Dear all,

We build workshop machinery for job shops that cut steel sheet. They keep asking for a plain machine to start with: an open, single-table fiber laser cutter for sheets of 3000 x 1500 mm. We would build 200 a year. Factory cost, without laser source, chiller and extraction fan, should stay under 15,000 euros.

The table must carry 700 kg. Sheets up to 210 kg are pushed in by hand from the front, and heavier ones come by crane. We want rapid moves of at least 70 m/min at 0.7 g, and the nozzle within 0.1 mm of its place anywhere on the sheet.

The source gives up to 3 kW through an 8 mm fiber with a QBH plug. Its bend radius may not fall below 200 mm where it moves, or 100 mm where it rests. The cutting head weighs 3.5 kg and takes four M6 screws, 100 x 78 mm apart. Plug and hoses add 3.5 kg. The fan draws 0.9 m³/s through two 200 mm hoses, and we want 0.45 m/s down through the table at the cut. Supply is 380 V three-phase, with 3.5 kW for the machine itself.

It stands in a laser-safe cell of 5.2 x 3.5 m, with 2.0 m of height. The left side opens onto a 2 m aisle, where scrap leaves. Our crane lifts 3.2 t. There is metal dust everywhere, so the electrics need IP54. Emergency stops follow IEC 60204-1 and must halt the machine within 150 mm. The operator works at the front right corner, with a screen and keyboard that turn toward him, and will lean on them with 300 N.

Our trade is sheet metal, welding and light machining. The press brake folds 1.25 m, and no machining table is longer than 3 m.

Regards

**Design reasoning**

**What moves: the head or the sheet**

A 20 mm steel sheet of this size weighs 3 x 1.5 x 0.02 x 7850 = 706 kg, so 700 kg is the table's load. If the sheet moved under a fixed head, 3 m of sheet plus 3 m of stroke would need over 6 m of floor, and the cell has 5.2 m. So the sheet lies still. A gantry runs along it (Y), a carriage runs across the gantry (X) and a short slide carries the head (Z). The strokes are 3050, 1530 and 120 mm.

**A table that burns away**

The sheet lies on 52 loose slats, 3 mm thick and 60 mm apart, in four rows of slotted carriers. An inner carrier takes 7000 x 1020/3000 x 534/1500 = 850 N between two cross members. Under a slot only 55 x 4 mm is left, so the stress is 850 x 1020/8 / 2017 = 54 MPa. Six ball transfers at the front stand 8 mm above the slat tips, for sheets that are pushed in.

**A bed longer than any machine in the shop**

The bed is welded from S235 tube and plate, which keeps it inside the crane's limit. It is 4.3 m long, and the shop can machine 3 m. Having 200 beds a year milled outside would eat into the cost aim. Instead, rail and rack lie on separate milled bars, two a side and 2040 mm long. Each is levelled on six set screws, bedded in 3 mm of epoxy grout and held by eleven M8 bolts. The price is careful setting by hand.

**Seventy metres a minute over three metres**

A ball screw of 32 mm lead would turn at 2190 rpm for 70 m/min, but a 32 mm screw over 3.4 m whips at about 500. Linear motors do the job and break the budget. Helical rack and pinion wins: a 750 W, 3000 rpm servo, a 5:1 reducer and a 20-tooth pinion of 42.44 mm give 133.3 mm a turn and 80 m/min.

Each drive pushes 7.16 x 5 x 0.95 / 0.0212 = 1.6 kN at peak and 535 N continuously. The gantry has one on each side, since one alone would skew it. I estimate 267 kg moving, or 286 kg with the rotors' inertia. At 0.7 g that needs 1.96 kN of 3.2 kN. With the carriage at one end, the nearer side moves about 174 kg and needs 1.2 kN of its 1.6 kN. X needs 65 x 6.9 = 450 N. The same drive unit serves all three places.

Z lifts about 12.5 kg, or 123 N, with the head on four M6 screws, 100 x 78 mm apart. A 400 W servo with a brake and a ball screw of 10 mm lead gives 718 N.

Y and X ride on size 25 profile guides, two blocks to a rail, and Z on size 15. The heavier Y side puts 1.6 kN on two blocks, so stiffness sets the size. The pinion's middle hangs 29 mm below its reducer's face; the supplier must confirm the output bearings for the peak tooth load.

**A light beam**

The beam is a 6061 extrusion, about 83 kg. The same section in steel would add 160 kg, and 446 kg x 6.9 = 3.08 kN would use nearly all the drives' peak. Thin steel tube would save that weight, but needs seats welded on and milled afterwards. The extrusion brings its ribs for rails and rack with it, and 17 t a year justifies a die. As a plain 212 x 215 mm box with 8 mm walls, it sags about 0.03 mm under the carriage at mid-span.

**The fiber sets the height**

Enclosed drag chains lead the fiber to the head. In X and Z they have a radius of 190 mm, and the fiber lies 13 mm further out, at 203 mm. A shelf in its lane stops it at 200 mm when drawn tight. In Y it has 318 mm. A tighter Z loop would make the machine lower and break the fiber's limit. The Z loop tops out at 1815 mm with the head up. Oil and cutting gas are kept well apart in the X and Y chains.

**Suction only where it cuts**

Spread over the whole table, 0.9 m³/s gives 0.9 / (1.64 x 3.06) = 0.18 m/s. So the space below is split into three hoppers, and air cylinders open the gates of one at a time: 0.9 / (1.64 x 1.02) = 0.54 m/s. The top chords of the bed are the ducts. Scrap slides down 45 degree slopes into three carts, which roll out to the left; the console and Y chain occupy the right.

**Electrics, stops and console**

A gasketed cabinet with glands and filtered ventilation sits behind the front cover. Mains, gas and oil connect at the rear. On a stop, the drives first brake at peak torque; their torque and supply drop after 0.5 s. The gantry carries ½ x 286 x 1.333² = 254 J and stops in 254 / 3206 N = 79 mm with the carriage in the middle. With the carriage at one end, the nearer side sets the pace: ½ x 174 x 1.333² / 1603 N = 96 mm.

Past a Y limit switch, 62 mm of braking leaves 55 J for one buffer, if the drives react at once. A delay of 20 ms would leave 98 J, and a tenth more mass than I estimate would make it ½ x 191 x 1.333² - 1603 x 0.035 = 114 J. A buffer 32 mm long, as on X, takes only 65 J. The Y buffers are therefore 60 mm long and take 65 x 60/32 = 122 J at the same 11 kN, over 11 x 60/32 = 21 mm, for which the saddles' aprons leave 30 mm before the front covers. The supplier must confirm these figures, and the reaction time has to be tested. At 11 kN the two M10 screws of a stop block see 11,000 / (2 x 58) = 95 MPa of shear, and the one nearer the buffer 11,000 x 21 / 43 = 5.4 kN of pull. The strikers' M8 screws see more, 11,000 / (2 x 36.6) = 150 MPa and 11,000 x 37 / 55 = 7.4 kN. The class of both has to be set, preload included, before release. On X there are only 6 mm, so one buffer takes nearly all of the carriage's 58 J.

The console turns on a spindle in a bronze bush, at the end of a 45 mm square tube with 6 mm walls.

**What the shop's machines ask of the parts**

Tubes and bars are sawn and drilled in jigs; covers are laser cut from 2 mm and 1.5 mm DC01. Folds stay under 1.25 m; the cable trays, 3.7 and 1.7 m long and of no stock channel's size, have to be welded from three and two folded lengths. Longer covers get rolled edges of 12 mm radius or more. The plates of gantry and carriage are milled from 6061. Guides, racks, drives, head, chains, bellows and valves are bought.

**Order of assembly and service**

Weld, relieve and paint the bed, then fit the gates. Set and grout the bars, then fit rails, racks and the electrics of cabinet and rear panels. Saddles, risers and beam follow and are squared and dowelled. Then come carriage, Z axis with its head, and the three drive units, whose slotted plates set the mesh. Bellows, chains, covers and console come last. Slats lift out, side panels unscrew, and each drive unit comes out with its motor plate.

**Check against the brief**

- Sheet and load: met, with a 3050 x 1530 mm field and 54 of S235's 235 MPa in the carriers. Pushing in 210 kg by hand isn't shown: on the slats it drags with some 210 x 9.81 x 0.2 = 412 N. Lifting balls between them aren't in the model yet and have to be added. By crane, the rear edge goes in first, 95 mm under the parked carriage.
- Speed and acceleration: met by calculation at 80 m/min, with 1.2 of 1.6 kN on the worse side. On that side, continuous force allows 0.7 g for only (535/1200)² = 20% of the time, so long runs of short hops need testing.
- Position within 0.1 mm: to be tested. Reducer play of 5 arcmin is 0.03 mm at the rack; rack pitch, bar setting and heat must still be added up.
- Fiber: met at rest, at 115 mm. Moving, it is drawn at 200 mm at worst, with no spare in the X and Z chains for their tolerances, so their shelves must move out a few millimetres.
- Air speed: 0.54 m/s before leaks; to be tested.
- Cell: met for the machine itself, at 4.64 x 3.28 m with the console swung to its widest and the X chain's loop at its far left, and 1.82 m high. That leaves only 0.56 m of length for the operator and the bends of the fume hoses, which is tight. Even a tight bend of a 200 mm hose takes 0.3 m, so the hoses must run straight out through the cell's rear wall. With the machine that close to it, mains isolator, gas and oil need a door in the same wall; may we open it there? A kit packed with the machine, for which only the socket is modelled so far, holds a two-channel switch for each of the cell's doors, and a box with stop, reset and start buttons for the outside of the cell. It plugs into the socket box at the rear and lies in the stop circuit. An opened door stops beam and drives, and they stay off while he is inside, where he can then only prepare jobs. The circuit is reset, and cutting started, only at that box, which must hang where one sees that the cell is empty. The carts need 1.71 m of aisle.
- Mass: estimated at 2.5 to 2.8 t of the crane's 3.2 t; to be weighed.
- Power: motors and 24 V loads add up to 2.8 of 3.5 kW before losses; to be measured.
- IP54: to be tested on the cabinet and the console. Bare joints and an open 50 mm cable hole in its back would let dust into the console's case, so a foam gasket lies under its rim and screws, and a push-in entry closes the hole with a membrane round each lead. The closed case's warmth has to be tested as well. Keyboard and mouse are bought to IP54. Motors, head, height amplifier, valves, oil pump, pressure sensor, switches, buttons, lamps and the socket box have no rating specified yet, and need the same.
- Stop: category 1 of IEC 60204-1, with 96 mm at worst, plus 27 mm if the controls take 20 ms, of 150 mm. Met by calculation; to be tested.
- Console: under 300 N at its front edge, the 4 mm keyboard tray sees 300 x 207 / (238 x 4²/6) = 98 MPa at its neck, and the link about 24 MPa, so both hold, as S235 yields at 235 MPa. The whole arm's give is to be tested.
- Cost: not costed; parts and labour have to be priced against the 15,000 euros first. Racks, one shared drive unit, the tube bed and grouted bars serve it.

The weak spots are the hand-set rail bars, the thin margin of the X and Y buffers and the fiber's lack of spare radius.

I hold back the release of the model that follows until you have answered on the rear wall and the open points above are settled.

design.py (build123d, millimetres) builds the pieces and their assembly, and ends with product, the parts list, where each made piece names the folder of its shop programs. Its other words: bodies: what moves as one, the first standing still; joins: how the copies of a body hold; joints: a tree, each at 0 in the pose drawn; holds_by: the pair that keeps a setting, or hand, or load; lifts_off: kept on by its weight, or free to be pulled out; stops: copies that meet at the end of a range; couples: gears, screws, belts and cables; cables: drawn only; order: each copy with the way it comes from, and how far; show: about six seconds of the product at work; comes_out: pulls right out; slings: cloth or cord fast to two bodies; carries: the load of its use; yearly: how many are made in a year; spec: the ratings, loads, sizes and flows of such a product; drives: what moves each axis; tools: tool points with their payload; unit: two parts of one bought reducer or screw. Part 1 of 6:

FILE: design.py
"""Open single-table fiber laser cutter for sheets of 3000 x 1500: gantry Y, carriage X, head Z, focus, swivelling console."""

import math
from functools import cache

from build123d import *


UP, DOWN, LEFT, RIGHT, FRONT, BACK = (0, 0, 1), (0, 0, -1), (-1, 0, 0), (1, 0, 0), (0, -1, 0), (0, 1, 0)
CUT = Mode.SUBTRACT
SIDES, HANDS = (-1, 1), ("left", "right")


def row(first, pitch, count):
    return [first + pitch * k for k in range(count)]


def centred(pitch, count, middle=0):
    return row(middle - pitch * (count - 1) / 2, pitch, count)


def pair(half, middle=0):
    return [middle - half, middle + half]


def grid(*axes):
    """All points with these x, y and z; each is a number or a list."""
    xs, ys, zs = (a if isinstance(a, (list, tuple)) else [a] for a in axes)
    return [(x, y, z) for x in xs for y in ys for z in zs]


# ---------------------------------------------------------------- standard sizes
PITCH = {3: 0.5, 4: 0.7, 5: 0.8, 6: 1, 8: 1.25, 10: 1.5, 12: 1.5, 20: 1.5, 22: 1, 24: 3}
CLEAR = {3: 3.4, 4: 4.5, 5: 5.5, 6: 6.6, 8: 9, 10: 11}
CAP_HEAD = {3: 5.5, 4: 7, 5: 8.5, 6: 10, 8: 13, 10: 16}  # ISO 4762
BUTTON_HEAD = {4: 7.6, 5: 9.5, 6: 10.5}  # ISO 7380
COUNTERBORE = {3: (6.5, 3.5), 4: (8, 4.5), 5: (10, 5.5), 6: (11, 6.5), 8: (15, 8.5), 10: (18, 10.5)}
SKIN, PLATE = 2, 3  # covers; brackets and decks
LEAD_IN, SPIGOT_PLAY = 0.5, 0.02
PRESS_NUT, PRESS_COLLAR = {4: (5.5, 7, 2.2), 5: (6.5, 8, 3.2), 6: (8, 10, 4.2)}, 1.8  # threads in sheet: hole, across flats, height
WASHER = (8.4, 16, 1.6)  # ISO 7089, M8
COVER_LUG, COVER_LUG_REACH = (24, 12), 16  # welded nut block: long, square; from its welded end to its thread
PANEL_HOLE = 22.5  # IEC 60947-5-1 operators
GLAND, GLAND_PLAY, GLAND_THREAD, GLAND_OUT = {12: (17, 4), 20: (24, 8)}, 0.5, 12, 22  # EN 62444: across flats, bore as tightened
EDGE_GUARD = (1.5, 4)  # rubber lining of a window that leads pass: thickness, width of its flange

# ---------------------------------------------------------------- axes
GANTRY_Y, BEAM_Z, CARRIAGE_X, TIP_Z = 1335, 783, -177, 817
Y_STROKE, X_STROKE, SWITCH_MARGIN = (-750, 2300), 1530, 3  # what is cut; a limit switch trips this far past it
# From limit switch to buffer. The gantry's drives brake it over this way, and its two buffers bear the rest.
# The end covers leave the carriage no such way and little more behind it, so its buffers are solid and short in stroke.
Y_OVERRUN, X_OVERRUN, Z_OVERRUN = 62, 6, 3
Y_RANGE = tuple(end + side * (SWITCH_MARGIN + Y_OVERRUN) for end, side in zip(Y_STROKE, SIDES))
X_END = X_STROKE / 2 + SWITCH_MARGIN + X_OVERRUN
X_RANGE = (-X_END - CARRIAGE_X, X_END - CARRIAGE_X)
Z_RANGE = (-90, 40)  # 120 and 5 of overtravel at each end; the nozzle works down to 3 under the slat tips
FOCUS_RANGE = (-12, 12)
SWIVEL_RANGE, DOOR_RANGE = (-20, 120), (0, 175)

# Guides and drives, the same on Y and X
RAIL_W, RAIL_H, RAIL_PITCH, RAIL_BORE = 23, 22, 60, 9  # size 25 profile rail, ISO 12090-1
BLOCK_W, BLOCK_L, GUIDE_H, BLOCK_HOLES = 48, 84, 40, 35
RACK_W, RACK_H, RACK_PITCH, RACK_HOLE, RACK_BORE = 22, 24, 125, 9, 7  # module 2; drawn to its pitch line
PINION_D, PINION_W, REDUCTION = 42.44, 24, 5  # 20 teeth at 19.53 degrees; drawn at its pitch circle
SEAT_H, RAIL_SHOULDER, RACK_SHOULDER = 18, 2, 3  # the seats of rail and rack lie this high above chord or beam
RAIL_PAD_W, RACK_PAD_W = 40, 26
PINION_LIFT = 1  # the pinion's teeth reach over the rack's seat, and pass this far above it
X_LANE, Y_LANE, RACK_BACK = 45, 119, 70  # from the rail's middle to the stops, and to the rack's back
PINION_OFF = RACK_BACK + RACK_W + PINION_D / 2
CARRIER_T = 20  # saddles and carriage top
MOTOR_PLATE, MOTOR_SLOTS, SLOT_TRAVEL = ((-60, 48), 140, 12), grid(pair(30), pair(55), 0), 4
CUP_D, CUP_BORE, CUP_FLOOR, CUP_WAY = 92, 81, (-26, -18), 97  # the motor plate's cup reaches down through its carrier
REDUCER_D, REDUCER_L, REDUCER_SPIGOT, REDUCER_PCD, REDUCER_SHAFT = 80, 95, 60, 70, (20, 40)  # size 80 planetary reducer
SERVO_750 = dict(flange=80, spigot=70, pcd=90, shaft=19, reach=35, length=130, screw=5)
SERVO_400 = dict(flange=60, spigot=50, pcd=70, shaft=14, reach=30, length=140, screw=4)
SERVO_FLANGE_T, SERVO_PLUGS, SERVO_PLUG_OUT = 8, (12, 32), 15  # plugs: below the motor's end
JACK_X, JACK, JACK_HOLES = -71, (12, 40, 12), 13
STRIKER, STRIKER_HOLES = (40, 65, 45), 18
STOP, STOP_HOLES, BUFFER_Z = (40, 70, 40), (32, 56), 21
BUFFER_D, X_BUFFER_L, Y_BUFFER_L, BUFFER_STUD = 40, 32, 60, 14
SWITCH, FLAT_SWITCH_H, Z_SWITCH_H, SWITCH_HOLES, SWITCH_EYE = (18, 36), 11, 26, 5.5, 13  # the eye lies off the middle
OILER, OILER_HOLES, OILER_PORTS, OILER_NIPPLE = (16, 90, 18), 39, centred(8, 8), 6
OIL_D, OIL_WAY_D, DRIP_D = 4, 9, 4.5  # tube; hole for two tubes; hole over a rack

# ---------------------------------------------------------------- bed: origin on the floor, at the middle of the front
HALF, LENGTH, TOP, SKIRT = 1130, 4400, 740, 100
CHORD_X, CHORD_W, CHORD_H, CHORD_Y, BED_TOP = 975, 200, 150, (45, 4315), 655
TOP_WALL, BOTTOM_WALL, CROSS, CROSS_WALL = 10, 8, 100, 6
CHORD_IN, CHORD_OUT, CHORD_L, CHORD_MID = CHORD_X - CHORD_W / 2, CHORD_X + CHORD_W / 2, CHORD_Y[1] - CHORD_Y[0], sum(CHORD_Y) / 2
WAIST = (SKIRT + CHORD_H, BED_TOP - CHORD_H)  # between the chords
POST_PITCH, WEB_T = 1040, 8
POST_Y = row(CHORD_Y[0] + CROSS / 2, POST_PITCH, 5)
WEB_WAY = (165, 50, 130, 70)  # cable opening: along, up, wide, high
ZONE = 1020
CROSS_Y = [*row(400, ZONE, 4), POST_Y[-1]]
ZONE_Y = row(CROSS_Y[0] + ZONE / 2, ZONE, 3)
CROSS_TOP, FLOOR_TOP = WAIST[1] + CROSS, SKIRT + CROSS
PORT_D, PORT_Z, PORT_PITCH, PORTS = 70, 597, 150, 6
PORT_Y = [y for middle in ZONE_Y for y in centred(PORT_PITCH, PORTS, middle)]
DUCT_MOUTH_R, SPIGOT_D, SPIGOT_L, SPIGOT_WAY, END_T = 45, 200, 150, 230, 15
GATE_L, GATE_Z, GATE_TAB, GATE_STROKE, GATE_PLAY = 900, (465, 505, 640), (80, 915), 80, 0.5  # shut; z: tab, lower edge, upper edge
CYLINDER_X, CYLINDER, CYLINDER_FLANGE, CYLINDER_HOLES, CYLINDER_PORTS = 900, (40, 129), (68, 10), 26, (25, 115)  # ISO 21287, bore 25
FOOT_X, FOOT_Y, FOOT_D, FOOT_PAD = 1030, row(200, 1925, 3), 140, (180, 230, 40)
RAIL_X, GUIDE_Y, Y_RAIL_HOLES, Y_RACK_HOLES = 915, 2265, 68, 30  # the rails run on under the shut bellows, whose frames ride on them
# No machine takes the welded bed, so rail and rack lie on milled bars that are levelled, bolted and grouted to it
SEAT_X, SEAT_L, GROUT_T = (RAIL_X - 18, RAIL_X + RACK_BACK + RACK_W), Y_RAIL_HOLES * RAIL_PITCH / 2, 3
SEAT_BOLTS, SEAT_JACKS = grid(RAIL_X + X_LANE, centred(180, 11), 0), grid(pair(17, RAIL_X + X_LANE), centred(945, 3), 0)
SADDLE_TOP = BED_TOP + SEAT_H + GUIDE_H + CARRIER_T
SLAT_TIP, SLAT_H, SLAT_L, SLAT_NOTCH = 735, 80, 1640, 5
TOOTH_PITCH, TOOTH_H, TEETH = 50, 25, 31
SLAT_Y = row(385, 60, 52)
COMB_T, COMB_TOP, COMB_PITCH, COMB_Y = 4, 698, 534, (175, CROSS_Y[2], CROSS_Y[-1] + CROSS / 2)  # two lengths a row
COMB_X = centred(COMB_PITCH, 4)
SLOT_PLAY = 0.6
SHIELD_LEG, SHIELD_T = 80, 4
DECK_HALF, BEARER = 850, (50, 12)
DECK_Z = COMB_TOP + BEARER[1]
BALL_X, BALL_Y, BALL_HOLES = centred(305, 6), 315, 28
FRONT_DECK_END, REAR_DECK_Y, REAR_BEARER_Y, DECK_SCREW_X = 365, (3490, 4155), (3520, 4125), centred(800, 3)
DECK_GRIPS = grid(pair(720), (3600, 4010), 0)
HOPPER_X, HOPPER_Z = CHORD_IN - 5, (103, 513, 555)  # the gate runs between it and the chord; z: lip, top of the 45 degree slopes, rim
HOPPER_LIP_X = HOPPER_X - HOPPER_Z[1] + HOPPER_Z[0]
ZONE_FRONT = [y + CROSS / 2 for y in CROSS_Y[:3]]
DRAWER, DRAWER_Z, DRAWER_SIDE_T, DRAWER_SIDE_X = (980, 524), (15, 95), 4, (-1110, 600)  # a cart under each hopper rolls out to the left
DRAWER_Y = [y + 255 for y in ZONE_FRONT]
WHEEL_D, WHEEL_W, WHEEL_X, PULL_D, PULL_AT = 80, 25, pair(550), 25, (-1090, 75)
DRAWER_GUIDE, DRAWER_GUIDE_X, DRAWER_FLARE, DRAWER_PLAY = (6, 30), 1050, (100, 9), 3
TRUNK_X, TRUNK, TRUNK_L, TRUNK_END = 765, (100, 80), 1760, 4200  # two closed lengths beside the hoppers
TRUNK_Z, TRUNK_LANE = FLOOR_TOP + TRUNK[1] / 2, TRUNK_X + 8
LANES_U, LANES_V, THICK_V, THIN_V = row(-38, 10, 7), centred(11, 3), -22, 20  # places of the leads in trunk and chains; two more layers run to the rear
UPRIGHT, UPRIGHT_Z, UPRIGHT_HOLES = 50, (105, BED_TOP), 12  # behind the side panels
TRAY_ROW, PANEL_ROW, TAIL_ROW, TOP_ROW = 232, 290, 430, 630  # heights of their screws
TAPPED_WALL = 5  # of uprights and nose rail
SIDE_X = CHORD_OUT + UPRIGHT  # inside of the side panels
NOSE_D, NOSE_R, SILL_R, SILL_D = 215, 40, 18, 40  # front covers: depth, top edge, bottom edge, return
SEAM_Y, SIDE_END = 2205, 4245
UPRIGHT_Y = {-1: (NOSE_D, 1200, SEAM_Y, 3225, SIDE_END), 1: (NOSE_D, 420, 1200, SEAM_Y, 3225, 4020, SIDE_END)}
TRIM = (35, 25, 3)
STRIPE_X, RECESS_STEP, RECESS_END = (-825, -772), 160, 1110
RECESS_WIDE, RECESS_NARROW = (528, 585), (545, 567)
LIGHT_X, LIGHT_H = (-710, RECESS_STEP), 25
STRAP_X, STRAP_W, STRAP_END, NOSE_RAIL = (-795, 1058), 130, 198, 40
VENT_X, VENT_Z, VENT_D, VENT_TALL = row(-717, 36, 50), row(140, 25, 6), (16, 14, 12, 11, 10, 9), 35  # the last columns have three holes
CAP_SCREWS = grid(-843, 0, (160, 420, 680))
NOSE_SCREWS = grid((-750, 1085), 0, 680)
NOSE_TOP_SCREWS = grid(centred(600, 3, 60), NOSE_D - NOSE_RAIL / 2, TOP)
FASCIA_SCREWS = grid((-750, 1085), 0, (160, 480))
CHEEK_BORDER = (12, 130, 712)  # front, bottom, top
TAIL_Y, TAIL_Z, TAIL_T, REAR_STOP = 4332, (395, 690), 1.5, (4310, 610)
TAIL_NOTCH = (810, 620)  # opens the service panel to the rear: half width, top
TAIL_R = 12  # tail cover and chain hood are longer than the brake, so their edges are rolled
CHAIN_W, CHAIN_H, CHAIN_WALL, TONGUE, TONGUE_T, TONGUE_HOLES = 90, 50, 1.5, 40, 5, 36
CHAIN_DIVIDER, FIBER_LANE = 28, (36, -13)  # in each chain the fiber has a cell of its own, and lies at its outer wall; in the Z chain it runs midway across
FIBER_D, FIBER_BEND = 8, 200  # the source's fiber, and its least radius where it moves
TRAY_W, Y_TRAY_H, Y_TRAY_Y, Y_TRAY_Z = 110, 40, (365, 4070), 210
Y_CHAIN_X = SIDE_X + SKIN + TRAY_W / 2
Y_LOOP_Y, Y_LOOP_R, Y_CHAIN_END = 972, 305, 2230
Y_LOOP_Z = Y_TRAY_Z + PLATE + CHAIN_H / 2 + Y_LOOP_R
HOOD_Z, HOOD_WINDOW, HOOD_SCREW_Y = (215, 338, 354), (3790, 3900, 255, 320), row(2300, 560, 4)  # skirt, outer and inner edge
HOOD_X = SIDE_X + SKIN + TRAY_W
HOOD_ENTRY, HOOD_ENTRY_Z, HOOD_ENTRY_HOLES, HOOD_WAY = (98, 58, 17), 290, 42, (66, 44)  # split entry frame; the way behind it passes the fiber's plug
HOOD_LINES = grid(centred(21, 3, Y_CHAIN_X), Y_TRAY_Y[1] + SKIN, HOOD_ENTRY_Z)  # water, water, fiber
FEED_Y, FEED_Z = POST_Y[2] + CROSS / 2 + WEB_WAY[0], WAIST[0] + WEB_WAY[1]
GAS_WAY_Y = FEED_Y + POST_PITCH
SKIRT_TOP = Y_TRAY_Z + Y_TRAY_H  # the right panels part behind the tray's edge
# A fold opens to twice its depth less 8, and shuts to 2.5. Y: 3432 open and 154 shut, for rooms of 3421 to 164; X: 1796 and 128, for 1758 to 182.
LIP, LIP_T, FOLD_LOSS, FOLD_SHUT = 15, 2, 8, 2.5
Y_PLEATS, X_PLEATS, Z_PLEATS = (34, 57, 5), (23, 47, 4), (14, 8, 1)  # depth, folds, bays between the frames
Y_BELLOWS_HALF, Y_LIP_HOLES = 118, 70

# Control cabinet behind the vented fascia, sealed to IP54
BULKHEAD_Y, SPACER = CROSS_Y[0] - CROSS / 2 - 13, 10
BACKPLATE, BACKPLATE_Z, BACKPLATE_Y = (1400, 300), 320, BULKHEAD_Y - SPACER - PLATE
BACKPLATE_SCREWS = grid(centred(690, 3), BACKPLATE_Y, pair(140, BACKPLATE_Z))
BAY_FLOOR_Z, BAY_Z, LUG = SKIRT + 15, 360, 14
CABINET_HALF, CABINET_Y, CABINET_TOP = 835, 90, 520
CABINET_MOUTH, CABINET_DOOR, CABINET_MID, GASKET_T, GASKET_GAP = (1408, 326), (1456, 378), 313, 3, 2
CABINET_DOOR_Y = CABINET_Y - GASKET_GAP - SKIN
CABINET_SCREWS = grid(centred(358, 5), CABINET_DOOR_Y, pair(177, CABINET_MID)) + grid(pair(716), CABINET_DOOR_Y, CABINET_MID)
CONSOLE_GLANDS, SWITCH_GLANDS, LIGHT_GLAND = grid(CABINET_HALF, (305, 270), 285), grid(CABINET_HALF, (150, 185), 420), (-CABINET_HALF, 150, 420)
FAN_AT, FILTER_AT, FILTER, FILTER_WAY, FILTER_HOLES, FAN_DEEP = (520, 235), (-500, 385), (150, 20), 125, 68, 42
BAY = {  # x, width, height, depth
    "Main breaker": (-640, 100, 130, 72), "Line filter": (-540, 80, 170, 80), "Contactor": (-440, 76, 90, 95),
    "Power supply": (-340, 76, 125, 115), "Safety relay": (-240, 76, 100, 115), "Fuse block": (-160, 36, 80, 60), "Industrial PC": (-40, 150, 170, 80),
    "Height controller": (80, 76, 150, 75), "Servo drive": (420, 76, 170, 175), "Z servo drive": (320, 70, 170, 150)}
DRIVE_X = row(BAY["Servo drive"][0], 100, 3)
DUCT, DUCT_Z, DUCT_SLOT_PITCH, DUCT_SLOT, DUCT_SCREW_X = (1380, 60, 80), 220, 20, 13, centred(620, 3, 10)
BOARD, BOARD_AT, BOARD_HOLES, STANDOFF = (140, 90, 1.6), (200, 325), grid(centred(65, 3), pair(40), 0), 10

# Service panels, which face the rear: gas in the middle, oil and mains each on a plate of its own at the far ends
SERVICE_X, SERVICE_Z, SERVICE_Y, GAS_Z = (-470, 520), (290, 600), COMB_Y[2], 410
SERVICE_FACE = SERVICE_Y + PLATE
GAS = {"Source socket": (-410, 70, 70, 45), "Air valves": (-280, 110, 80, 50), "Gas inlet": (-130, 40, 40, 40), "Pressure sensor": (-50, 40, 40, 40), "Regulator": (30, 50, 90, 50),
       "Proportional valve": (110, 50, 100, 50), "Solenoid valve": (190, 44, 80, 45), "Shuttle valve": (280, 44, 40, 40)}
NITROGEN_X, GAS_PORT_AT = {"Solenoid valve": 370, "Gas inlet": 450}, (-8, 20, 8)  # ports: up, out, long
AIR_PORTS = [x for middle in pair(29) for x in centred(15, 3, middle)]  # a driver passes between them to the lower screw
HANGER_X, HANGER_W, HANGER_UNIT_H = 700, 180, 150
HUNG = {"Oil pump": (-HANGER_X, 110, HANGER_UNIT_H, 110), "Mains inlet": (HANGER_X, 120, HANGER_UNIT_H, 80)}
INLET_GLANDS, INLET_GLAND_OUT = pair(30), 45  # mains lead, earth lead
SERVICE_SCREWS, HANGER_PLATE_SCREWS = grid(centred(450, 3, sum(SERVICE_X) / 2), SERVICE_Y, 555), grid(pair(60), SERVICE_Y, 555)
REAR_SCREWS = SERVICE_SCREWS + [(side * HANGER_X + x, y, z) for side in SIDES for x, y, z in HANGER_PLATE_SCREWS]
EARTH_AT, EARTH_THREAD, EARTH_RING = (560, CROSS_Y[-1], WAIST[1]), 8, 6  # on the frame; the ring terminal's height and radius
SERVICE_EARTH, BAY_EARTH, DOOR_EARTH = (480, SERVICE_Y, 320), (-600, BACKPLATE_Y, 273), (-640, CABINET_DOOR_Y + SKIN, 300)
Y_TRAY_EARTH = (Y_CHAIN_X - 42, FEED_Y + 130, Y_TRAY_Z + PLATE)
AMPLIFIER = {"Height amplifier": (-78, 30, 40, 22)}  # on the Z slide
UNIT_SIZES = {**BAY, **GAS, **HUNG, **AMPLIFIER}

# ---------------------------------------------------------------- gantry: origin under the beam's front rail seat
BEAM_HALF, BEAM_Y, BEAM_H, BEAM_WALL, BEAM_LIP = 1085, (3, 215), 215, 8, (-55, 16)
FRONT_RAIL_Z, TOP_RAIL_Y, X_RAIL_HOLES, X_RACK_HOLES = 77, 45, 36, 14  # the rails run on under the shut bellows
BEAM_PORTS = grid(0, (17, 201), (14, 201))
BEAM_WAY_D, BEAM_WAY_Z = 25, 165
RISER_H = BEAM_Z - SADDLE_TOP
RISER_X, RISER_Y, RISER_WINDOW = 970, (BEAM_LIP[0], 243), (130, 150, 95)  # risers and saddles lie under the end covers
RISER_W, RISER_BOLT_X, DOWEL_X = 180, centred(75, 3), pair(45)
LIP_BOLT_Y, HEEL_BOLT_Y, BEAM_BOLT_Y = -38, 229, 201
SADDLE_X, SADDLE_Y, Y_BLOCK_Y, Y_PINION_Y, Y_STRIKER_Y = (860, 1093), (-85, 430), (20, 375), 315, (60, 396)
APRON_Y, APRON_T = -275, 4
Y_OILER, OIL_WAY_Y, Y_DRIP = (RAIL_X, 368, -RISER_H), 295, (RAIL_X + RACK_BACK + RACK_W, 395, -RISER_H)
X_BELLOWS, X_BELLOWS_R, X_LIP_Y, X_FRAME_PROUD = (-50, 240, 29, 250, 302), 45, (20, 200), 2  # front, rear, their hems, top
DECK_TOP = BEAM_H + SEAT_H + GUIDE_H + CARRIER_T  # top of the carriage's deck
COVER_X, COVER_Y, COVER_Z, COVER_R = (905, BEAM_HALF + END_T), (-90, 245, 465), (-15, 325), 55  # y: front, step, rear
COVER_STEP_X, COVER_HEM, COVER_RIM, MOTOR_HOOD_Z = 790, -37, 4, 167
HOOD_WALL_X = 1 - COVER_X[0]
COVER_SCREWS = grid(COVER_X[1], (-25, 190), (60, 250))
BOX_X, BOX_Y, BOX_TOP, LAMP_AT = 1255, (215, 490), 317, (1175, 400)
Y_CHAIN_TOP = Y_LOOP_Z + Y_LOOP_R - BEAM_Z
Y_CHAIN_GRIP = 170
X_CHAIN_Y, X_TRAY_Z, X_TRAY_H, X_TRAY_X, X_DUCT_TOP = 350, MOTOR_HOOD_Z - PLATE, 80, (HOOD_WALL_X, COVER_STEP_X), 317  # the tray lies low behind the beam, for a wide loop
X_LOOP_X, X_LOOP_R, X_CHAIN_END = -745, 190, -190
X_LOOP_Z = X_TRAY_Z + PLATE + CHAIN_H / 2 + X_LOOP_R
ARM_X, ARM_W, ARM_T, ARM_HOLES_Z, DUCT_LID_X, DUCT_LID_LAP = centred(700, 3), 80, 6, (65, 95), (-90, 700), 22
GUARD_T, GUARD_TOP = 4, DECK_TOP - CARRIER_T - 5  # a fin of the beam keeps fingers from rack and pinion
BOX_WAY, STEP_WAY = ((COVER_Y[1], COVER_Y[2] - 40), (100, BOX_TOP - 12), 15), (pair(TRAY_W / 2 - PLATE, X_CHAIN_Y), (X_TRAY_Z + PLATE, X_DUCT_TOP - 5), 5)  # for the leads
BOX_EARTH, BEAM_EARTH, X_TRAY_EARTH = (COVER_X[1], 390, 50), (935, BEAM_Y[1], 80), (600, X_CHAIN_Y, X_TRAY_Z)

# ---------------------------------------------------------------- carriage: the gantry's origin, at the carriage's middle
CARRIAGE_HALF, FACE_Y, FACE_T, FACE_Z, DECK_END = 115, -65, 25, (47, 442), 240
X_BLOCK_X, X_STRIKER_X, X_CHAIN_GRIP = pair(60), pair(80), -162
DECK_SCREWS = grid((-95, -20, 20, 95), FACE_Y, DECK_TOP - CARRIER_T / 2)
PIN_D, PIN_DEPTH, DECK_PINS, MOUNT_PINS = 6, 15, grid(pair(60), FACE_Y, DECK_TOP - CARRIER_T / 2), grid(pair(15), FACE_Y + FACE_T / 2, FACE_Z[1])
Z_RAIL_X, Z_RAIL_Z, Z_RAIL_HOLES, Z_RAIL, Z_RAIL_END = pair(60), 234, 6, 15, 25  # size 15 profile rail
Z_GUIDE_H, Z_BLOCK, Z_BLOCK_HOLES = 28, (34, 61), 26
SCREW_D, SCREW_LEAD, SCREW_HEIGHT, Z_BUFFER_L = 16, 10, 25, 40  # SFU1610 in BK12 and BF12
SCREW_Y = FACE_Y - SCREW_HEIGHT
SUPPORT_W, SUPPORT_HOLES, SUPPORT_SEAT, BK_L, BF_L = 60, 23, 32.5, 25, 20
RIB_X, RIB_H = (SUPPORT_W / 2 + 0.03, Z_RAIL_X[1] - Z_RAIL / 2), 2  # two ribs of the face: the supports lie between them, the rails against them
MOUNT, MOUNT_Y, MOUNT_SCREW_X = (100, 82, 15), FACE_Y + FACE_T, pair(38)
COUPLING_D, COUPLING_L, COUPLING_Z = 32, 40, 400
X_OILER, X_DRIP = (-90, 150, DECK_TOP), (-76, TOP_RAIL_Y + RACK_BACK + RACK_W, DECK_TOP)
DECK_EARTH = (86, 150, DECK_TOP)
PAN_HALF, PAN_Y, PAN_Z, PAN_EAR, PAN_SCREWS = CARRIAGE_HALF - 1, -130, (12, 75), 85, grid(pair(98), FACE_Y, 62)  # shuts the Z guides off from below
X_OIL_WAYS = grid(0, (TOP_RAIL_Y, -30), DECK_TOP)  # to the top blocks, to the front blocks
HOUSING_Y, HOUSING_Z, HOUSING_HEM = (-320, 405), (50, 615), ((-52, 305), (225, 330))
HOUSING_SCREW_Y, HOUSING_SCREW_Z = -58, (127, 212, 420)
DOOR_R, DOOR_SEAM = 20, {-1: -254, 1: -286}
BAND_Z, SIGHT_X, SIGHT_W, DOOR_LIGHT = (453, 483), 42, 14, (26, 200)
HINGE_Z, HINGE_L, HINGE_HOLES, HINGE_OUT, CATCH_Z = (150, 520), 50, (12, 15), 5, 150
Z_LOOP_R, Z_LOOP_Z, Z_CHAIN_END = 190, 797, 612  # the loop is as wide as the moving fiber needs
FIBER_REST_AT, FIBER_REST_W, TIE_D, TIE_HOLES = (48, 323, 356), 60, 6, 8  # under the fiber's lowest point in the Z housing

# ---------------------------------------------------------------- head: origin at the nozzle's tip
HEAD_BACK, HEAD_HOLES, HEAD_LUG = 75.5, grid(pair(50), 75.5, (111, 189)), 12  # the head's mounting face
SLIDE_HALF, SLIDE_T, SLIDE_WEB, SLIDE_Z, CHANNEL_HALF = 95, 32, 15, (95, 356), 36  # it ends low enough to leave the upper buffer its stroke
OPTIC_Y = FACE_Y - Z_GUIDE_H - SLIDE_T - HEAD_BACK  # in the carriage
Z_BLOCK_Z, NUT_Z, NUT_HOUSING, NUT_L, NUT_FLANGE, NUT_PCD = (150, 300), 215, (52, 40, 40), 57, 10, 38
NUT_HOUSING_HOLES = grid(pair(20), HEAD_BACK, pair(12, NUT_Z))
MAST_Z, MAST_JOG, MAST_SCREWS = (330, 575), 430, grid(pair(30), HEAD_BACK, 348)  # z: foot, chain's end
HEAD_PINS, PIN_OUT = [*grid(pair(50), HEAD_BACK, 177), (63, HEAD_BACK, 189)], 10  # the head's upper lug lies on two and against the third
AMPLIFIER_Z = 240
CURTAIN_HALF, CURTAIN_TAB, CURTAIN_TOP_X, CURTAIN_FOOT_X = PAN_HALF - 2 * SKIN - 1, 25, pair(70), pair(50)  # tabs: from the slide's face to their screws
LENS_Z = 150
NUT_TOP = TIP_Z - BEAM_Z + NUT_Z + NUT_HOUSING[2] / 2 + NUT_FLANGE
Z_SWITCH_X = 90  # both switches see the slide all through its stroke, and lose it at their end
Z_SWITCH_Z = [TIP_Z - BEAM_Z + edge + end - side * Z_OVERRUN + SWITCH_EYE for edge, end, side in zip(SLIDE_Z[::-1], Z_RANGE, SIDES)]
BK_Z = NUT_TOP + Z_RANGE[1] + Z_BUFFER_L
BF_Z = NUT_TOP - NUT_L + Z_RANGE[0] - Z_BUFFER_L - BF_L

# ---------------------------------------------------------------- console: origin on the elbow, at the post's axis
CONSOLE_AT = (1563, 303, 325)
BRACKET, BRACKET_WALL, BRACKET_END, FLANGE, FLANGE_T, FLANGE_HOLES = 120, 4, 1245, 104, 10, 42
LINK, LINK_WALL, POST_WALL, LINK_R, LINK_Z, SLEEVE, SLEEVE_WALL, SLEEVE_R = 45, 6, 3, 8, -110, 70, 12, 14
ELBOW = [(-118, -145), (-20, -145), (42, -95), (42, 0), (-43, 0), (-43, -75), (-118, -75)]
SOCKET_DEPTH, SOCKET_PLAY, LINK_SCREW_X, CABLE_WAY, CABLE_WAY_UP = 38, 0.3, (-108, -90), 28, 5
LINK_X = (BRACKET_END + FLANGE_T - CONSOLE_AT[0], ELBOW[0][0] + SOCKET_DEPTH)
SPINDLE_D, SPINDLE_BORE, SPINDLE_L, SPINDLE_NECK, GROOVE_D, GROOVE_Z, GROOVE_W = 36, 22, 62, 33, 32, -51, 10
FRICTION_L = 25
BUSH_D, BUSH_L, BUSH_FLANGE, BUSH_FLANGE_T = 44, 40, 56, 3
COLLAR_R, COLLAR_T = 38, 6
STOP_PIN, STOP_PIN_R, STOP_PIN_TURN = (12, 30), 36, 40
STOP_PIN_AT = Vector(STOP_PIN_R, 0, 0).rotate(Axis.Z, STOP_PIN_TURN)
STAND_RIB = (-90, -48, 150)  # toe, top corner, height
DESK_Z, DESK_T, DESK_HALF, DESK_Y, STAND_HALF, STAND_Y, STAND_H = 443, 4, 262, (-383, -156), 115, 27, 400
SCREEN, SCREEN_R, SCREEN_TILT, SCREEN_FOOT = (385, 655, 45), 15, 16, (0, -138, 477)
CASE_EDGE, CASE_GASKET_W = SKIN + GASKET_GAP - SCREEN[2], 25  # the case's rim and bosses end on a gasket
BEZEL, BEZEL_Y, DISPLAY, DISPLAY_Y = (371, 574), 361, (296, 490), 355
BUTTON_X, BUTTON_Y, CASE_BOSSES = centred(70, 5), 37, grid(pair(176), (90, 630), 0)
KEYBOARD, KEYBOARD_AT, MOUSE, MOUSE_AT = (400, 150, 16), (-45, -256), (66, 116, 34), (200, -262)
SCREEN_PLANE = Plane(SCREEN_FOOT, x_dir=RIGHT, z_dir=(0, -math.cos(math.radians(SCREEN_TILT)), math.sin(math.radians(SCREEN_TILT))))


# ================================================================ features
def facing(points, way, lift=0):
    """Places at the points, lifted along the way, with their z pointing that way."""
    return [Plane(Vector(p) + Vector(way) * lift, z_dir=way).location for p in points]


def slab(xs, ys, zs, mode=Mode.ADD):
    """A box between two values on each axis."""
    with Locations(tuple(sum(span) / 2 for span in (xs, ys, zs))):
        Box(*(abs(b - a) for a, b in (xs, ys, zs)), mode=mode)


def boss(points, way, d, height):
    with Locations(*facing(points, way)):
        Cylinder(d / 2, height, align=(Align.CENTER, Align.CENTER, Align.MIN))


def drill(points, way, d, depth):
    """Holes into a face that looks that way."""
    with Locations(*facing(points, way)):
        Cylinder(d / 2, depth, align=(Align.CENTER, Align.CENTER, Align.MAX), mode=CUT)


def tap(points, way, m, depth):
    """Blind threads, with the tap drill three pitches deeper."""
    drill(points, way, round(m - PITCH[m], 1), depth + 3 * PITCH[m])
    drill(points, way, m, depth)


def counterbore(points, way, m, depth):
    drill(points, way, CLEAR[m], depth)
    drill(points, way, *COUNTERBORE[m])


def nut_holes(points, way, m, depth):
    drill(points, way, PRESS_NUT[m][0], depth)


def lead_in(points, way, d):
    with Locations(*facing(points, way)):
        Cone(d / 2 - LEAD_IN, d / 2 + LEAD_IN, 2 * LEAD_IN, align=(Align.CENTER, Align.CENTER, Align.MAX), mode=CUT)


def square(pcd, z=0, middle=(0, 0)):
    """Four holes at the corners of a bolt circle."""
    half = pcd / 2 * math.sin(math.radians(45))
    return grid(pair(half, middle[0]), pair(half, middle[1]), z)


def at(points, **moved):
    """The same pattern on another face."""
    return [(moved.get("x", x), moved.get("y", y), moved.get("z", z)) for x, y, z in points]


def outline(points):
    """A sketch through the points; a third number rounds that corner."""
    face = Face(Wire.make_polygon([p[:2] for p in points]))
    for p in points:
        if len(p) == 3 and p[2] > 0:
            face = face.fillet_2d(p[2], [face.vertices().sort_by_distance((p[0], p[1], 0))[0]])
    return face if face.normal_at().Z > 0 else -face


def folded(points, t, inset=0):
    """The section of a sheet that lies on the left of a line of points; a third number is that bend's inside radius."""
    line = [Vector(*p[:2]) for p in points]
    runs = [(b - a).normalized() for a, b in zip(line, line[1:])]
    near, far = [], []
    for p, v, before, after in zip(points, line, runs[:1] + runs, runs + runs[-1:]):
        mitre = Vector(0, 0, 1).cross(before + after) / (1 + before.dot(after))
        leftward = before.cross(after).Z > 0
        for side, depth in ((near, inset), (far, inset + t)):
            radius = 0 if len(p) == 2 else p[2] + (t - depth if leftward else depth)
            side.append((*tuple(v + mitre * depth)[:2], radius))
    return outline(near + far[::-1])


def box_section(w, h, wall, r=None):
    r = 1.5 * wall if r is None else r
    corners = [(-1, -1), (1, -1), (1, 1), (-1, 1)]
    outer, inner = (outline([(a * (w / 2 - d), b * (h / 2 - d), r - d) for a, b in corners]) for d in (0, wall))
    return Face(outer.outer_wire(), [inner.outer_wire()])


def angle_section(w, h, wall):
    return outline([(0, 0), (w, 0), (w, wall), (wall, wall), (wall, h), (0, h)])


def channel_section(w, h, wall):
    return outline([(-w / 2, 0), (w / 2, 0), (w / 2, h), (w / 2 - wall, h), (w / 2 - wall, wall), (wall - w / 2, wall), (wall - w / 2, h), (-w / 2, h)])


def along_x(section, x0, x1, mode=Mode.ADD):
    """Extrudes a section in y and z."""
    extrude(Plane.YZ.offset(x0) * section, x1 - x0, dir=RIGHT, mode=mode)


def along_y(section, y0, y1, mode=Mode.ADD):
    """Extrudes a section in x and z."""
    extrude(Plane.XZ.offset(-y0) * section, y1 - y0, dir=BACK, mode=mode)


def along_z(section, z0, z1, mode=Mode.ADD):
    extrude(Plane.XY.offset(z0) * section, z1 - z0, dir=UP, mode=mode)


def window(us, vs, r=5):
    (u0, u1), (v0, v1) = us, vs
    return outline([(u0, v0, r), (u1, v0, r), (u1, v1, r), (u0, v1, r)])


def turned(profile):
    """Revolves points (radius, z) about z."""
    revolve(Plane.XZ * outline(profile), Axis.Z)


def hexagon(across_flats, z0, z1, mode=Mode.ADD):
    with BuildSketch(Plane.XY.offset(z0), mode=Mode.PRIVATE) as sketch:
        RegularPolygon(across_flats / 2, 6, major_radius=False)
    extrude(sketch.sketch, z1 - z0, mode=mode)


def mirrored(part):
    with BuildPart() as other:
        add(part)
        mirror(about=Plane.YZ, mode=Mode.REPLACE)
    return other.part


def scale_x(points, side):
    return [(side * x, y, z) for x, y, z in points]


def placed(frame, points):
    return [tuple((frame * Pos(*p)).position) for p in points]


def block_holes(x, y, z):
    return grid(pair(BLOCK_HOLES / 2, x), pair(BLOCK_HOLES / 2, y), z)


def stop_frames(ends, z, turns):
    """Places of the two stops of an axis: origin under the block's face, y pointing away from the stroke."""
    return [Pos(x, y, z) * Rot(0, 0, turn) for (x, y), turn in zip(ends, turns)]


X_STOP_OFF, Y_STOP_OFF = (STRIKER[1] / 2 + length for length in (X_BUFFER_L, Y_BUFFER_L))
Y_STOPS = stop_frames([(RAIL_X + Y_LANE, GANTRY_Y + y + end + s * Y_STOP_OFF) for y, end, s in zip(Y_STRIKER_Y, Y_RANGE, SIDES)], BED_TOP, (180, 0))
X_STOPS = stop_frames([(x + s * (X_END + X_STOP_OFF), TOP_RAIL_Y + X_LANE) for x, s in zip(X_STRIKER_X, SIDES)], BEAM_H, (90, -90))
STOP_FEET = grid(0, STOP_HOLES, 0)
Y_SWITCHES, X_SWITCHES = ([stop * Pos(0, -way - SWITCH_EYE, 0) for stop in frames] for frames, way in ((Y_STOPS, Y_BUFFER_L + Y_OVERRUN), (X_STOPS, X_BUFFER_L + X_OVERRUN)))
SWITCH_FEET = grid(0, pair(SWITCH_HOLES), 0)
Y_DRIVE = Pos(RAIL_X + PINION_OFF, Y_PINION_Y, -RISER_H)
X_DRIVE = Pos(0, TOP_RAIL_Y + PINION_OFF, DECK_TOP) * Rot(0, 0, 90)
JACK_FEET = grid(JACK_X, pair(JACK_HOLES), 0)
OILER_FEET = grid(0, pair(OILER_HOLES), 0)


def drive_seat(frame):
    """The way for a motor plate's cup, and the threads for that plate and its jack block."""
    drill(placed(frame, [(0, 0, 0)]), UP, CUP_WAY, CARRIER_T)
    drill(placed(frame, MOTOR_SLOTS), UP, 8, CARRIER_T)
    tap(placed(frame, JACK_FEET), UP, 5, 11)


# ================================================================ bed weldment, S235, MAG welded
CYLINDER_FEET = grid(CYLINDER_X, [y for middle in ZONE_Y for y in pair(CYLINDER_HOLES, middle)], WAIST[0])
SEAT_Y = pair(SEAT_L / 2, GUIDE_Y)


@cache
def make_bottom_chord_right():
    with BuildPart() as chord:
        along_y(box_section(CHORD_W, CHORD_H, BOTTOM_WALL), -CHORD_L / 2, CHORD_L / 2)
        drill(placed(Pos(-CHORD_X, -CHORD_MID, CHORD_H / 2 - WAIST[0]), CYLINDER_FEET), UP, 6, BOTTOM_WALL)
    return chord.part


@cache
def make_bottom_chord_left():
    return mirrored(make_bottom_chord_right())


@cache
def make_top_chord_right(switches=True):
    """Carries rail and rack, and is the fume duct of its side."""
    own = Pos(-CHORD_X, -CHORD_MID, CHORD_H / 2 - BED_TOP)
    with BuildPart() as chord:
        along_y(box_section(CHORD_W, CHORD_H, TOP_WALL), -CHORD_L / 2, CHORD_L / 2)
        drill(placed(own, grid(CHORD_IN, PORT_Y, PORT_Z)), LEFT, PORT_D, TOP_WALL)
        for y in SEAT_Y:
            drill(placed(own * Pos(0, y, BED_TOP), SEAT_BOLTS), UP, 8, TOP_WALL)
        for stop, switch in zip(Y_STOPS, Y_SWITCHES):
            drill(placed(own * stop, STOP_FEET), UP, 10, TOP_WALL)
            if switches:
                drill(placed(own * switch, SWITCH_FEET), UP, 3, TOP_WALL)
    return chord.part


@cache
def make_top_chord_left():
    return mirrored(make_top_chord_right(switches=False))


@cache
def make_bed_post():
    with BuildPart() as post:
        along_z(box_section(CHORD_W, CROSS, CROSS_WALL), 0, WAIST[1] - WAIST[0])
    return post.part


@cache
def make_side_web():
    half, height = (POST_PITCH - CROSS) / 2, WAIST[1] - WAIST[0]
    along, up, wide, high = WEB_WAY
    with BuildPart() as web:
        slab(pair(WEB_T / 2), pair(half), (0, height))
        along_x(window(pair(wide / 2, along - half), pair(high / 2, up), 15), -WEB_T, WEB_T, CUT)
        along_x(window((0, 200), pair(75, height / 2), 25), -WEB_T, WEB_T, CUT)  # hand opening
    return web.part


@cache
def make_cross_member():
    with BuildPart() as tube:
        along_x(box_section(CROSS, CROSS, CROSS_WALL), -CHORD_IN, CHORD_IN)
    return tube.part


@cache
def make_rear_member():
    with BuildPart() as tube:
        add(make_cross_member())
        drill(at(REAR_SCREWS, y=CROSS / 2, z=0), BACK, 6, CROSS_WALL)
        drill(at([EARTH_AT], y=0, z=-CROSS / 2), DOWN, 6, CROSS_WALL)
    return tube.part


@cache
def make_foot_pad():
    with BuildPart() as pad:
        slab((HALF - FOOT_X - FOOT_PAD[0], HALF - FOOT_X), pair(FOOT_PAD[1] / 2), (-FOOT_PAD[2], 0))
        drill([(0, 0, 0)], UP, 24, FOOT_PAD[2])
    return pad.part


SEAT_TOP = SEAT_H + RACK_SHOULDER


@cache
def make_seat_bar(end):
    """Half of one side's seat, with a shoulder each for rail and rack; the other half joins it at that end. Its z = 0 is the chord's top."""
    span, rack_back = pair(SEAT_L / 2), RAIL_X + RACK_BACK
    rack_holes = [y for y in centred(RACK_PITCH, Y_RACK_HOLES, end * SEAT_L / 2) if abs(y) < SEAT_L / 2]
    with BuildPart() as bar:
        slab(SEAT_X, span, (GROUT_T, SEAT_TOP))
        slab((RAIL_X - RAIL_W / 2, RAIL_X + RAIL_PAD_W / 2), span, (SEAT_H, SEAT_TOP), CUT)
        slab((rack_back, SEAT_X[1]), span, (SEAT_H, SEAT_TOP), CUT)
        tap(grid(RAIL_X, centred(RAIL_PITCH, Y_RAIL_HOLES // 2), SEAT_H), UP, 6, 9)
        tap(grid(rack_back + RACK_HOLE, rack_holes, SEAT_H), UP, 6, 10)
        drill(at(SEAT_BOLTS, z=SEAT_TOP), UP, CLEAR[8], SEAT_TOP)
        drill(at(SEAT_JACKS, z=SEAT_TOP), UP, 8, SEAT_TOP)
    return bar.part


@cache
def make_grout():
    with BuildPart() as layer:
        slab(SEAT_X, pair(SEAT_L / 2), (0, GROUT_T))
        drill(SEAT_BOLTS + SEAT_JACKS, DOWN, CLEAR[8], GROUT_T)
    return layer.part


@cache
def make_bellows_anchor():
    height = SADDLE_TOP - BED_TOP
    with BuildPart() as anchor:
        slab(pair(CHORD_W / 2 - 15), (-END_T, 0), (0, height))
        tap(grid(pair(Y_LIP_HOLES), -END_T / 2, height), UP, 5, 12)
        drill(grid(pair(35), 0, 10), BACK, 14, END_T)  # switch leads
    return anchor.part


@cache
def make_duct_cap():
    """Joins the fume duct to its spigot at the rear and anchors the rear bellows."""
    top = SADDLE_TOP - BED_TOP + CHORD_H / 2
    with BuildPart() as cap:
        slab(pair(SPIGOT_D / 2 + 8), (0, END_T), (-SPIGOT_D / 2 - 8, top))
        along_y(window(pair(CHORD_W / 2 - TOP_WALL), pair(CHORD_H / 2 - TOP_WALL), DUCT_MOUTH_R), 0, END_T, CUT)
        tap(grid(pair(Y_LIP_HOLES), END_T / 2, top), UP, 5, 12)
    return cap.part


@cache
def make_exhaust_spigot():
    with BuildPart() as spigot:  # takes 200 mm extraction hose, whose clamp sits outside the tail cover
        boss([(0, 0, 0)], BACK, SPIGOT_D, SPIGOT_L)
        drill([(0, 0, 0)], FRONT, SPIGOT_D - 2 * PLATE, SPIGOT_L)
    return spigot.part


def comb(y0, y1):
    """A slat carrier: a strip on edge with a slot for each slat."""
    floor = SLAT_TIP - SLAT_H + SLAT_NOTCH - CROSS_TOP
    with BuildPart() as strip:
        with BuildSketch(Plane.YZ):
            Rectangle(y1 - y0, COMB_TOP - CROSS_TOP, align=Align.MIN)
            with Locations(*[(y - y0, floor) for y in SLAT_Y if y0 < y < y1]):
                Rectangle(PLATE + SLOT_PLAY, SLAT_H, align=(Align.CENTER, Align.MIN), mode=CUT)
        extrude(amount=COMB_T / 2, both=True)
    return strip.part


@cache
def make_front_carrier():
    return comb(*COMB_Y[:2])


@cache
def make_rear_carrier():
    return comb(*COMB_Y[1:])


@cache
def make_slat():
    root = SLAT_H - TOOTH_H
    saw = [p for x in centred(TOOTH_PITCH, TEETH) for p in ((x - TOOTH_PITCH / 2 + 5, root), (x - 1, SLAT_H), (x + 1, SLAT_H), (x + TOOTH_PITCH / 2 - 5, root))]
    with BuildPart() as slat:
        with BuildSketch(Plane.XZ):
            add(outline([(SLAT_L / 2, 0), (-SLAT_L / 2, 0), (-SLAT_L / 2, root), *saw, (SLAT_L / 2, root)]))
            with Locations(*[(x, 0) for x in COMB_X]):
                Rectangle(COMB_T + 2, 2 * SLAT_NOTCH, mode=CUT)
        extrude(amount=PLATE / 2, both=True)
    return slat.part


@cache
def make_spark_shield():
    half = (COMB_PITCH - COMB_T) / 2 - 2
    with BuildPart() as shield:  # an angle that lies loose and peak up astride a cross member, and is changed with the slats
        along_x(angle_section(SHIELD_LEG, SHIELD_LEG, SHIELD_T), -half, half)
    return shield.part


def bearer(holes):
    with BuildPart() as bar:
        slab(pair(DECK_HALF), pair(BEARER[0] / 2), (0, BEARER[1]))
        drill(grid(holes, 0, BEARER[1]), UP, 5, BEARER[1])
    return bar.part


BALL_SCREW_X = [x for middle in BALL_X for x in pair(BALL_HOLES, middle)]


@cache
def make_front_bearer():
    return bearer(BALL_SCREW_X)


@cache
def make_rear_bearer():
    return bearer(DECK_SCREW_X)

@cache
def make_front_deck():
    with BuildPart() as deck:
        slab(pair(DECK_HALF), (NOSE_D + 1 - BALL_Y, FRONT_DECK_END - BALL_Y), (0, PLATE))
        drill(grid(BALL_SCREW_X, 0, PLATE), UP, CLEAR[5], PLATE)
    return deck.part


@cache
def make_rear_deck():
    front = REAR_DECK_Y[0]
    with BuildPart() as deck:
        with BuildSketch():
            Rectangle(2 * DECK_HALF, REAR_DECK_Y[1] - front, align=(Align.CENTER, Align.MIN))
            with Locations(*[(x, y - front) for x, y, _ in DECK_GRIPS]):
                SlotOverall(100, 40, rotation=90, mode=CUT)
        extrude(amount=PLATE)
        drill(grid(DECK_SCREW_X, [y - front for y in REAR_BEARER_Y], PLATE), UP, CLEAR[5], PLATE)
    return deck.part


@cache
def make_rear_sill():
    with BuildPart() as sill:
        slab(pair(DECK_HALF), (0, TAIL_Y - 2 - REAR_DECK_Y[1]), (0, PLATE))
    return sill.part


@cache
def make_hopper_wall():
    """The front of a zone's hopper."""
    (lip, top, rim), half = HOPPER_Z, HOPPER_X
    with BuildPart() as wall:
        along_y(outline([(HOPPER_LIP_X, lip), (half, top), (half, rim), (-half, rim), (-half, top), (-HOPPER_LIP_X, lip)]), 0, PLATE)
    return wall.part


@cache
def make_hopper_plate():
    """A side of a zone's hopper; its rim guides the gate."""
    lip, top, rim = HOPPER_Z
    with BuildPart() as plate:
        along_y(folded([(HOPPER_LIP_X, lip), (HOPPER_X, top, PLATE), (HOPPER_X, rim)], PLATE), *pair((ZONE - CROSS - PLATE) / 2))
    return plate.part


SLOPE_Z = (HOPPER_Z[0] + PLATE, HOPPER_Z[1] + 2)


@cache
def make_hopper_slope():
    """The rear of a zone's hopper, which lies between its sides; drawn flat, from its lip."""
    slant = 1 / math.cos(math.radians(45))
    lip, wide = HOPPER_LIP_X + PLATE - PLATE * slant, HOPPER_X - 2 * PLATE
    side = [(lip, 0), (wide, (wide - lip) * slant), (wide, (SLOPE_Z[1] - SLOPE_Z[0]) * slant)]
    with BuildPart() as plate:
        along_z(outline(side + [(-x, y) for x, y in side[::-1]]), 0, PLATE)
    return plate.part


@cache
def make_zone_gate():
    """Slides on the chord's inner wall, where the suction presses it over its zone's ports."""
    (tab, low, high), (wide, reach), inner = GATE_Z, GATE_TAB, CHORD_IN - GATE_PLAY - PLATE
    with BuildPart() as gate:
        slab((inner, inner + PLATE), pair(GATE_L / 2), (low, high))
        along_y(folded([(inner, low), (inner, tab, PLATE), (reach, tab)], PLATE), *pair(wide / 2))
        along_z(window(pair(CLEAR[8] / 2, CYLINDER_X), (-CLEAR[8] / 2, wide), 4), tab, tab + PLATE, CUT)  # fork for the piston rod
    return gate.part


@cache
def make_drawer_guide():
    """Hangs under the bed, and is flared where the cart comes in."""
    (t, h), (long, out) = DRAWER_GUIDE, DRAWER_FLARE
    with BuildPart() as guide_bar:
        along_z(folded([(-DRAWER_GUIDE_X, out), (long - DRAWER_GUIDE_X, 0, t), (DRAWER_GUIDE_X, 0)], t), *pair(h / 2))
    return guide_bar.part


DRAWER_LANE = DRAWER[1] / 2 + DRAWER_SIDE_T + DRAWER_PLAY


@cache
def make_drawer_stop():
    t, h = DRAWER_GUIDE
    with BuildPart() as bar:
        slab((0, t), pair(DRAWER_LANE), pair(h / 2))
    return bar.part


@cache
def make_scrap_drawer():
    """Floor and ends of a cart."""
    (low, high), half = DRAWER_Z, DRAWER[0] / 2
    with BuildPart() as pan:
        along_y(folded([(-half, high), (-half, low, PLATE), (half, low, PLATE), (half, high)], PLATE), *pair(DRAWER[1] / 2))
    return pan.part


@cache
def make_drawer_side():
    """Closes a cart's pan, carries its wheels, and reaches out to its grip at the machine's side."""
    (tail, nose), (low, high), arm = DRAWER_SIDE_X, DRAWER_Z, 2 * PULL_AT[1] - DRAWER_Z[1]
    with BuildPart() as side:
        along_y(outline([(nose, low - PLATE, 10), (nose, high, 3), (tail, high, 10), (tail, arm, 10), (-nose, low - PLATE)]), *pair(DRAWER_SIDE_T / 2))
        drill(grid(WHEEL_X, DRAWER_SIDE_T / 2, WHEEL_D / 2), BACK, CLEAR[10], DRAWER_SIDE_T)
    return side.part


@cache
def make_drawer_pull():
    with BuildPart() as tube:
        boss([(0, -DRAWER[1] / 2, 0)], BACK, PULL_D, DRAWER[1])
        drill([(0, -DRAWER[1] / 2, 0)], FRONT, PULL_D - 2 * SKIN, DRAWER[1])
    return tube.part


@cache
def make_cable_trunk():
    with BuildPart() as trunk:
        along_y(box_section(*TRUNK, PLATE), 0, TRUNK_L)
    return trunk.part


@cache
def make_upright():
    with BuildPart() as tube:
        along_z(box_section(UPRIGHT, UPRIGHT, TAPPED_WALL), 0, UPRIGHT_Z[1] - UPRIGHT_Z[0])
        drill(grid(UPRIGHT / 2, pair(UPRIGHT_HOLES), [z - UPRIGHT_Z[0] for z in (TRAY_ROW, PANEL_ROW, TAIL_ROW, TOP_ROW)]), RIGHT, 5, TAPPED_WALL)
    return tube.part


FRONT_RAIL_D = CHORD_Y[0] - SKIN - PLATE
LIGHT_LEAD = (LIGHT_X[0] + 30, RECESS_WIDE[1] - LIGHT_H / 2)


@cache
def make_front_rail():
    """Ties the top chords together and closes their front ends."""
    with BuildPart() as tube:
        along_x(box_section(FRONT_RAIL_D, CHORD_H, PLATE), SKIN - SIDE_X, SIDE_X - SKIN)
        drill([(LIGHT_LEAD[0], -FRONT_RAIL_D / 2, LIGHT_LEAD[1] - WAIST[1] - CHORD_H / 2)], FRONT, 10, FRONT_RAIL_D)
    return tube.part


NOSE_RAIL_X = (STRAP_X[0] + STRAP_W / 2, DECK_HALF)


@cache
def make_nose_rail():
    with BuildPart() as tube:
        along_x(box_section(NOSE_RAIL, NOSE_RAIL, TAPPED_WALL), *NOSE_RAIL_X)
        drill(at(NOSE_TOP_SCREWS, y=0, z=NOSE_RAIL / 2), UP, 5, TAPPED_WALL)
    return tube.part


def strap_screws(x):
    return [(hx, SKIN, z) for hx, _, z in CAP_SCREWS + NOSE_SCREWS + FASCIA_SCREWS if abs(hx - x) < STRAP_W / 2]


def strap(x):
    """A rib behind the front covers; it shows in the joint between them."""
    with BuildPart() as rib:
        along_x(folded([(STRAP_END, TOP - SKIN), (SKIN, TOP - SKIN, NOSE_R - SKIN - PLATE), (SKIN, SKIRT + SILL_R)], PLATE), *pair(STRAP_W / 2))
        nut_holes(placed(Pos(-x, 0, 0), strap_screws(x)), FRONT, 5, PLATE)
    return rib.part


@cache
def make_left_rib():
    return strap(STRAP_X[0])


@cache
def make_right_rib():
    return strap(STRAP_X[1])


TRUNK_WAY = (pair(TRUNK[0] / 2 - 5, TRUNK_X), pair(TRUNK[1] / 2 - 5, TRUNK_Z), 5)


@cache
def make_bulkhead():
    """The cabinet's rear wall; it goes on up to the front deck, and keeps sparks out of the nose."""
    with BuildPart() as wall:
        slab(pair(CHORD_IN), (0, PLATE), (BAY_FLOOR_Z + PLATE, COMB_TOP))
        along_y(window(*TRUNK_WAY), 0, PLATE, CUT)
        for x in COMB_X:
            slab(pair(COMB_T / 2 + 0.5, x), (0, PLATE), (CROSS_TOP - 1, COMB_TOP), CUT)
        for side in SIDES:
            slab((side * DECK_HALF, side * CHORD_IN), (0, PLATE), (BED_TOP, COMB_TOP), CUT)
        nut_holes(at(BACKPLATE_SCREWS, y=0), FRONT, 6, PLATE)
    return wall.part


@cache
def make_bay_floor():
    with BuildPart() as floor:
        slab(pair(CHORD_IN), (CABINET_Y - 1, BULKHEAD_Y + PLATE), (0, PLATE))
    return floor.part


def cabinet_window(size, r=8):
    return window(pair(size[0] / 2), pair(size[1] / 2, CABINET_MID), r)


@cache
def make_cabinet_shell():
    half = CABINET_HALF
    with BuildPart() as shell:
        along_z(folded([(-half, BULKHEAD_Y), (-half, CABINET_Y, SKIN), (half, CABINET_Y, SKIN), (half, BULKHEAD_Y)], SKIN), BAY_FLOOR_Z + PLATE, CABINET_TOP)
        along_y(cabinet_window(CABINET_MOUTH), CABINET_Y, CABINET_Y + SKIN, CUT)
        nut_holes(at(CABINET_SCREWS, y=CABINET_Y), FRONT, 5, SKIN)
        drill(CONSOLE_GLANDS, RIGHT, 20 + GLAND_PLAY, SKIN)
        drill(SWITCH_GLANDS, RIGHT, 12 + GLAND_PLAY, SKIN)
        drill([LIGHT_GLAND], LEFT, 12 + GLAND_PLAY, SKIN)
    return shell.part


@cache
def make_cabinet_roof():
    with BuildPart() as roof:
        slab(pair(CABINET_HALF + 5), (CABINET_Y - 10, BULKHEAD_Y), (0, SKIN))
    return roof.part


FILTER_SCREWS = [p for x, z in (FAN_AT, FILTER_AT) for p in grid(pair(FILTER_HOLES, x), CABINET_DOOR_Y, pair(FILTER_HOLES, z))]


@cache
def make_cabinet_door():
    with BuildPart() as door:
        along_y(cabinet_window(CABINET_DOOR), 0, SKIN)
        for x, z in (FAN_AT, FILTER_AT):
            along_y(window(pair(FILTER_WAY / 2, x), pair(FILTER_WAY / 2, z), 8), 0, SKIN, CUT)
        drill(at(CABINET_SCREWS, y=0), FRONT, CLEAR[5], SKIN)
        nut_holes(at(FILTER_SCREWS, y=0), FRONT, 4, SKIN)
        nut_holes(at([DOOR_EARTH], y=0), FRONT, 6, SKIN)
    return door.part


def unit_holes(x, z, height, y):
    return grid(x, y, pair((height + LUG) / 2, z))


BAY_UNITS = [(name, x) for name in BAY for x in (DRIVE_X if name == "Servo drive" else BAY[name][:1])]
GAS_UNITS = [(name, GAS[name][0]) for name in GAS] + list(NITROGEN_X.items())
BAY_SCREWS = [p for name, x in BAY_UNITS for p in unit_holes(x, BAY_Z, BAY[name][2], BACKPLATE_Y)]
GAS_SCREWS = [p for name, x in GAS_UNITS for p in unit_holes(x, GAS_Z, GAS[name][2], SERVICE_FACE)]
AMPLIFIER_SCREWS = unit_holes(AMPLIFIER["Height amplifier"][0], AMPLIFIER_Z, AMPLIFIER["Height amplifier"][2], HEAD_BACK)
DUCT_SCREWS = grid(DUCT_SCREW_X, BACKPLATE_Y, DUCT_Z)
BOARD_POSTS = [(BOARD_AT[0] + u, BACKPLATE_Y, BOARD_AT[1] + v) for u, v, _ in BOARD_HOLES]
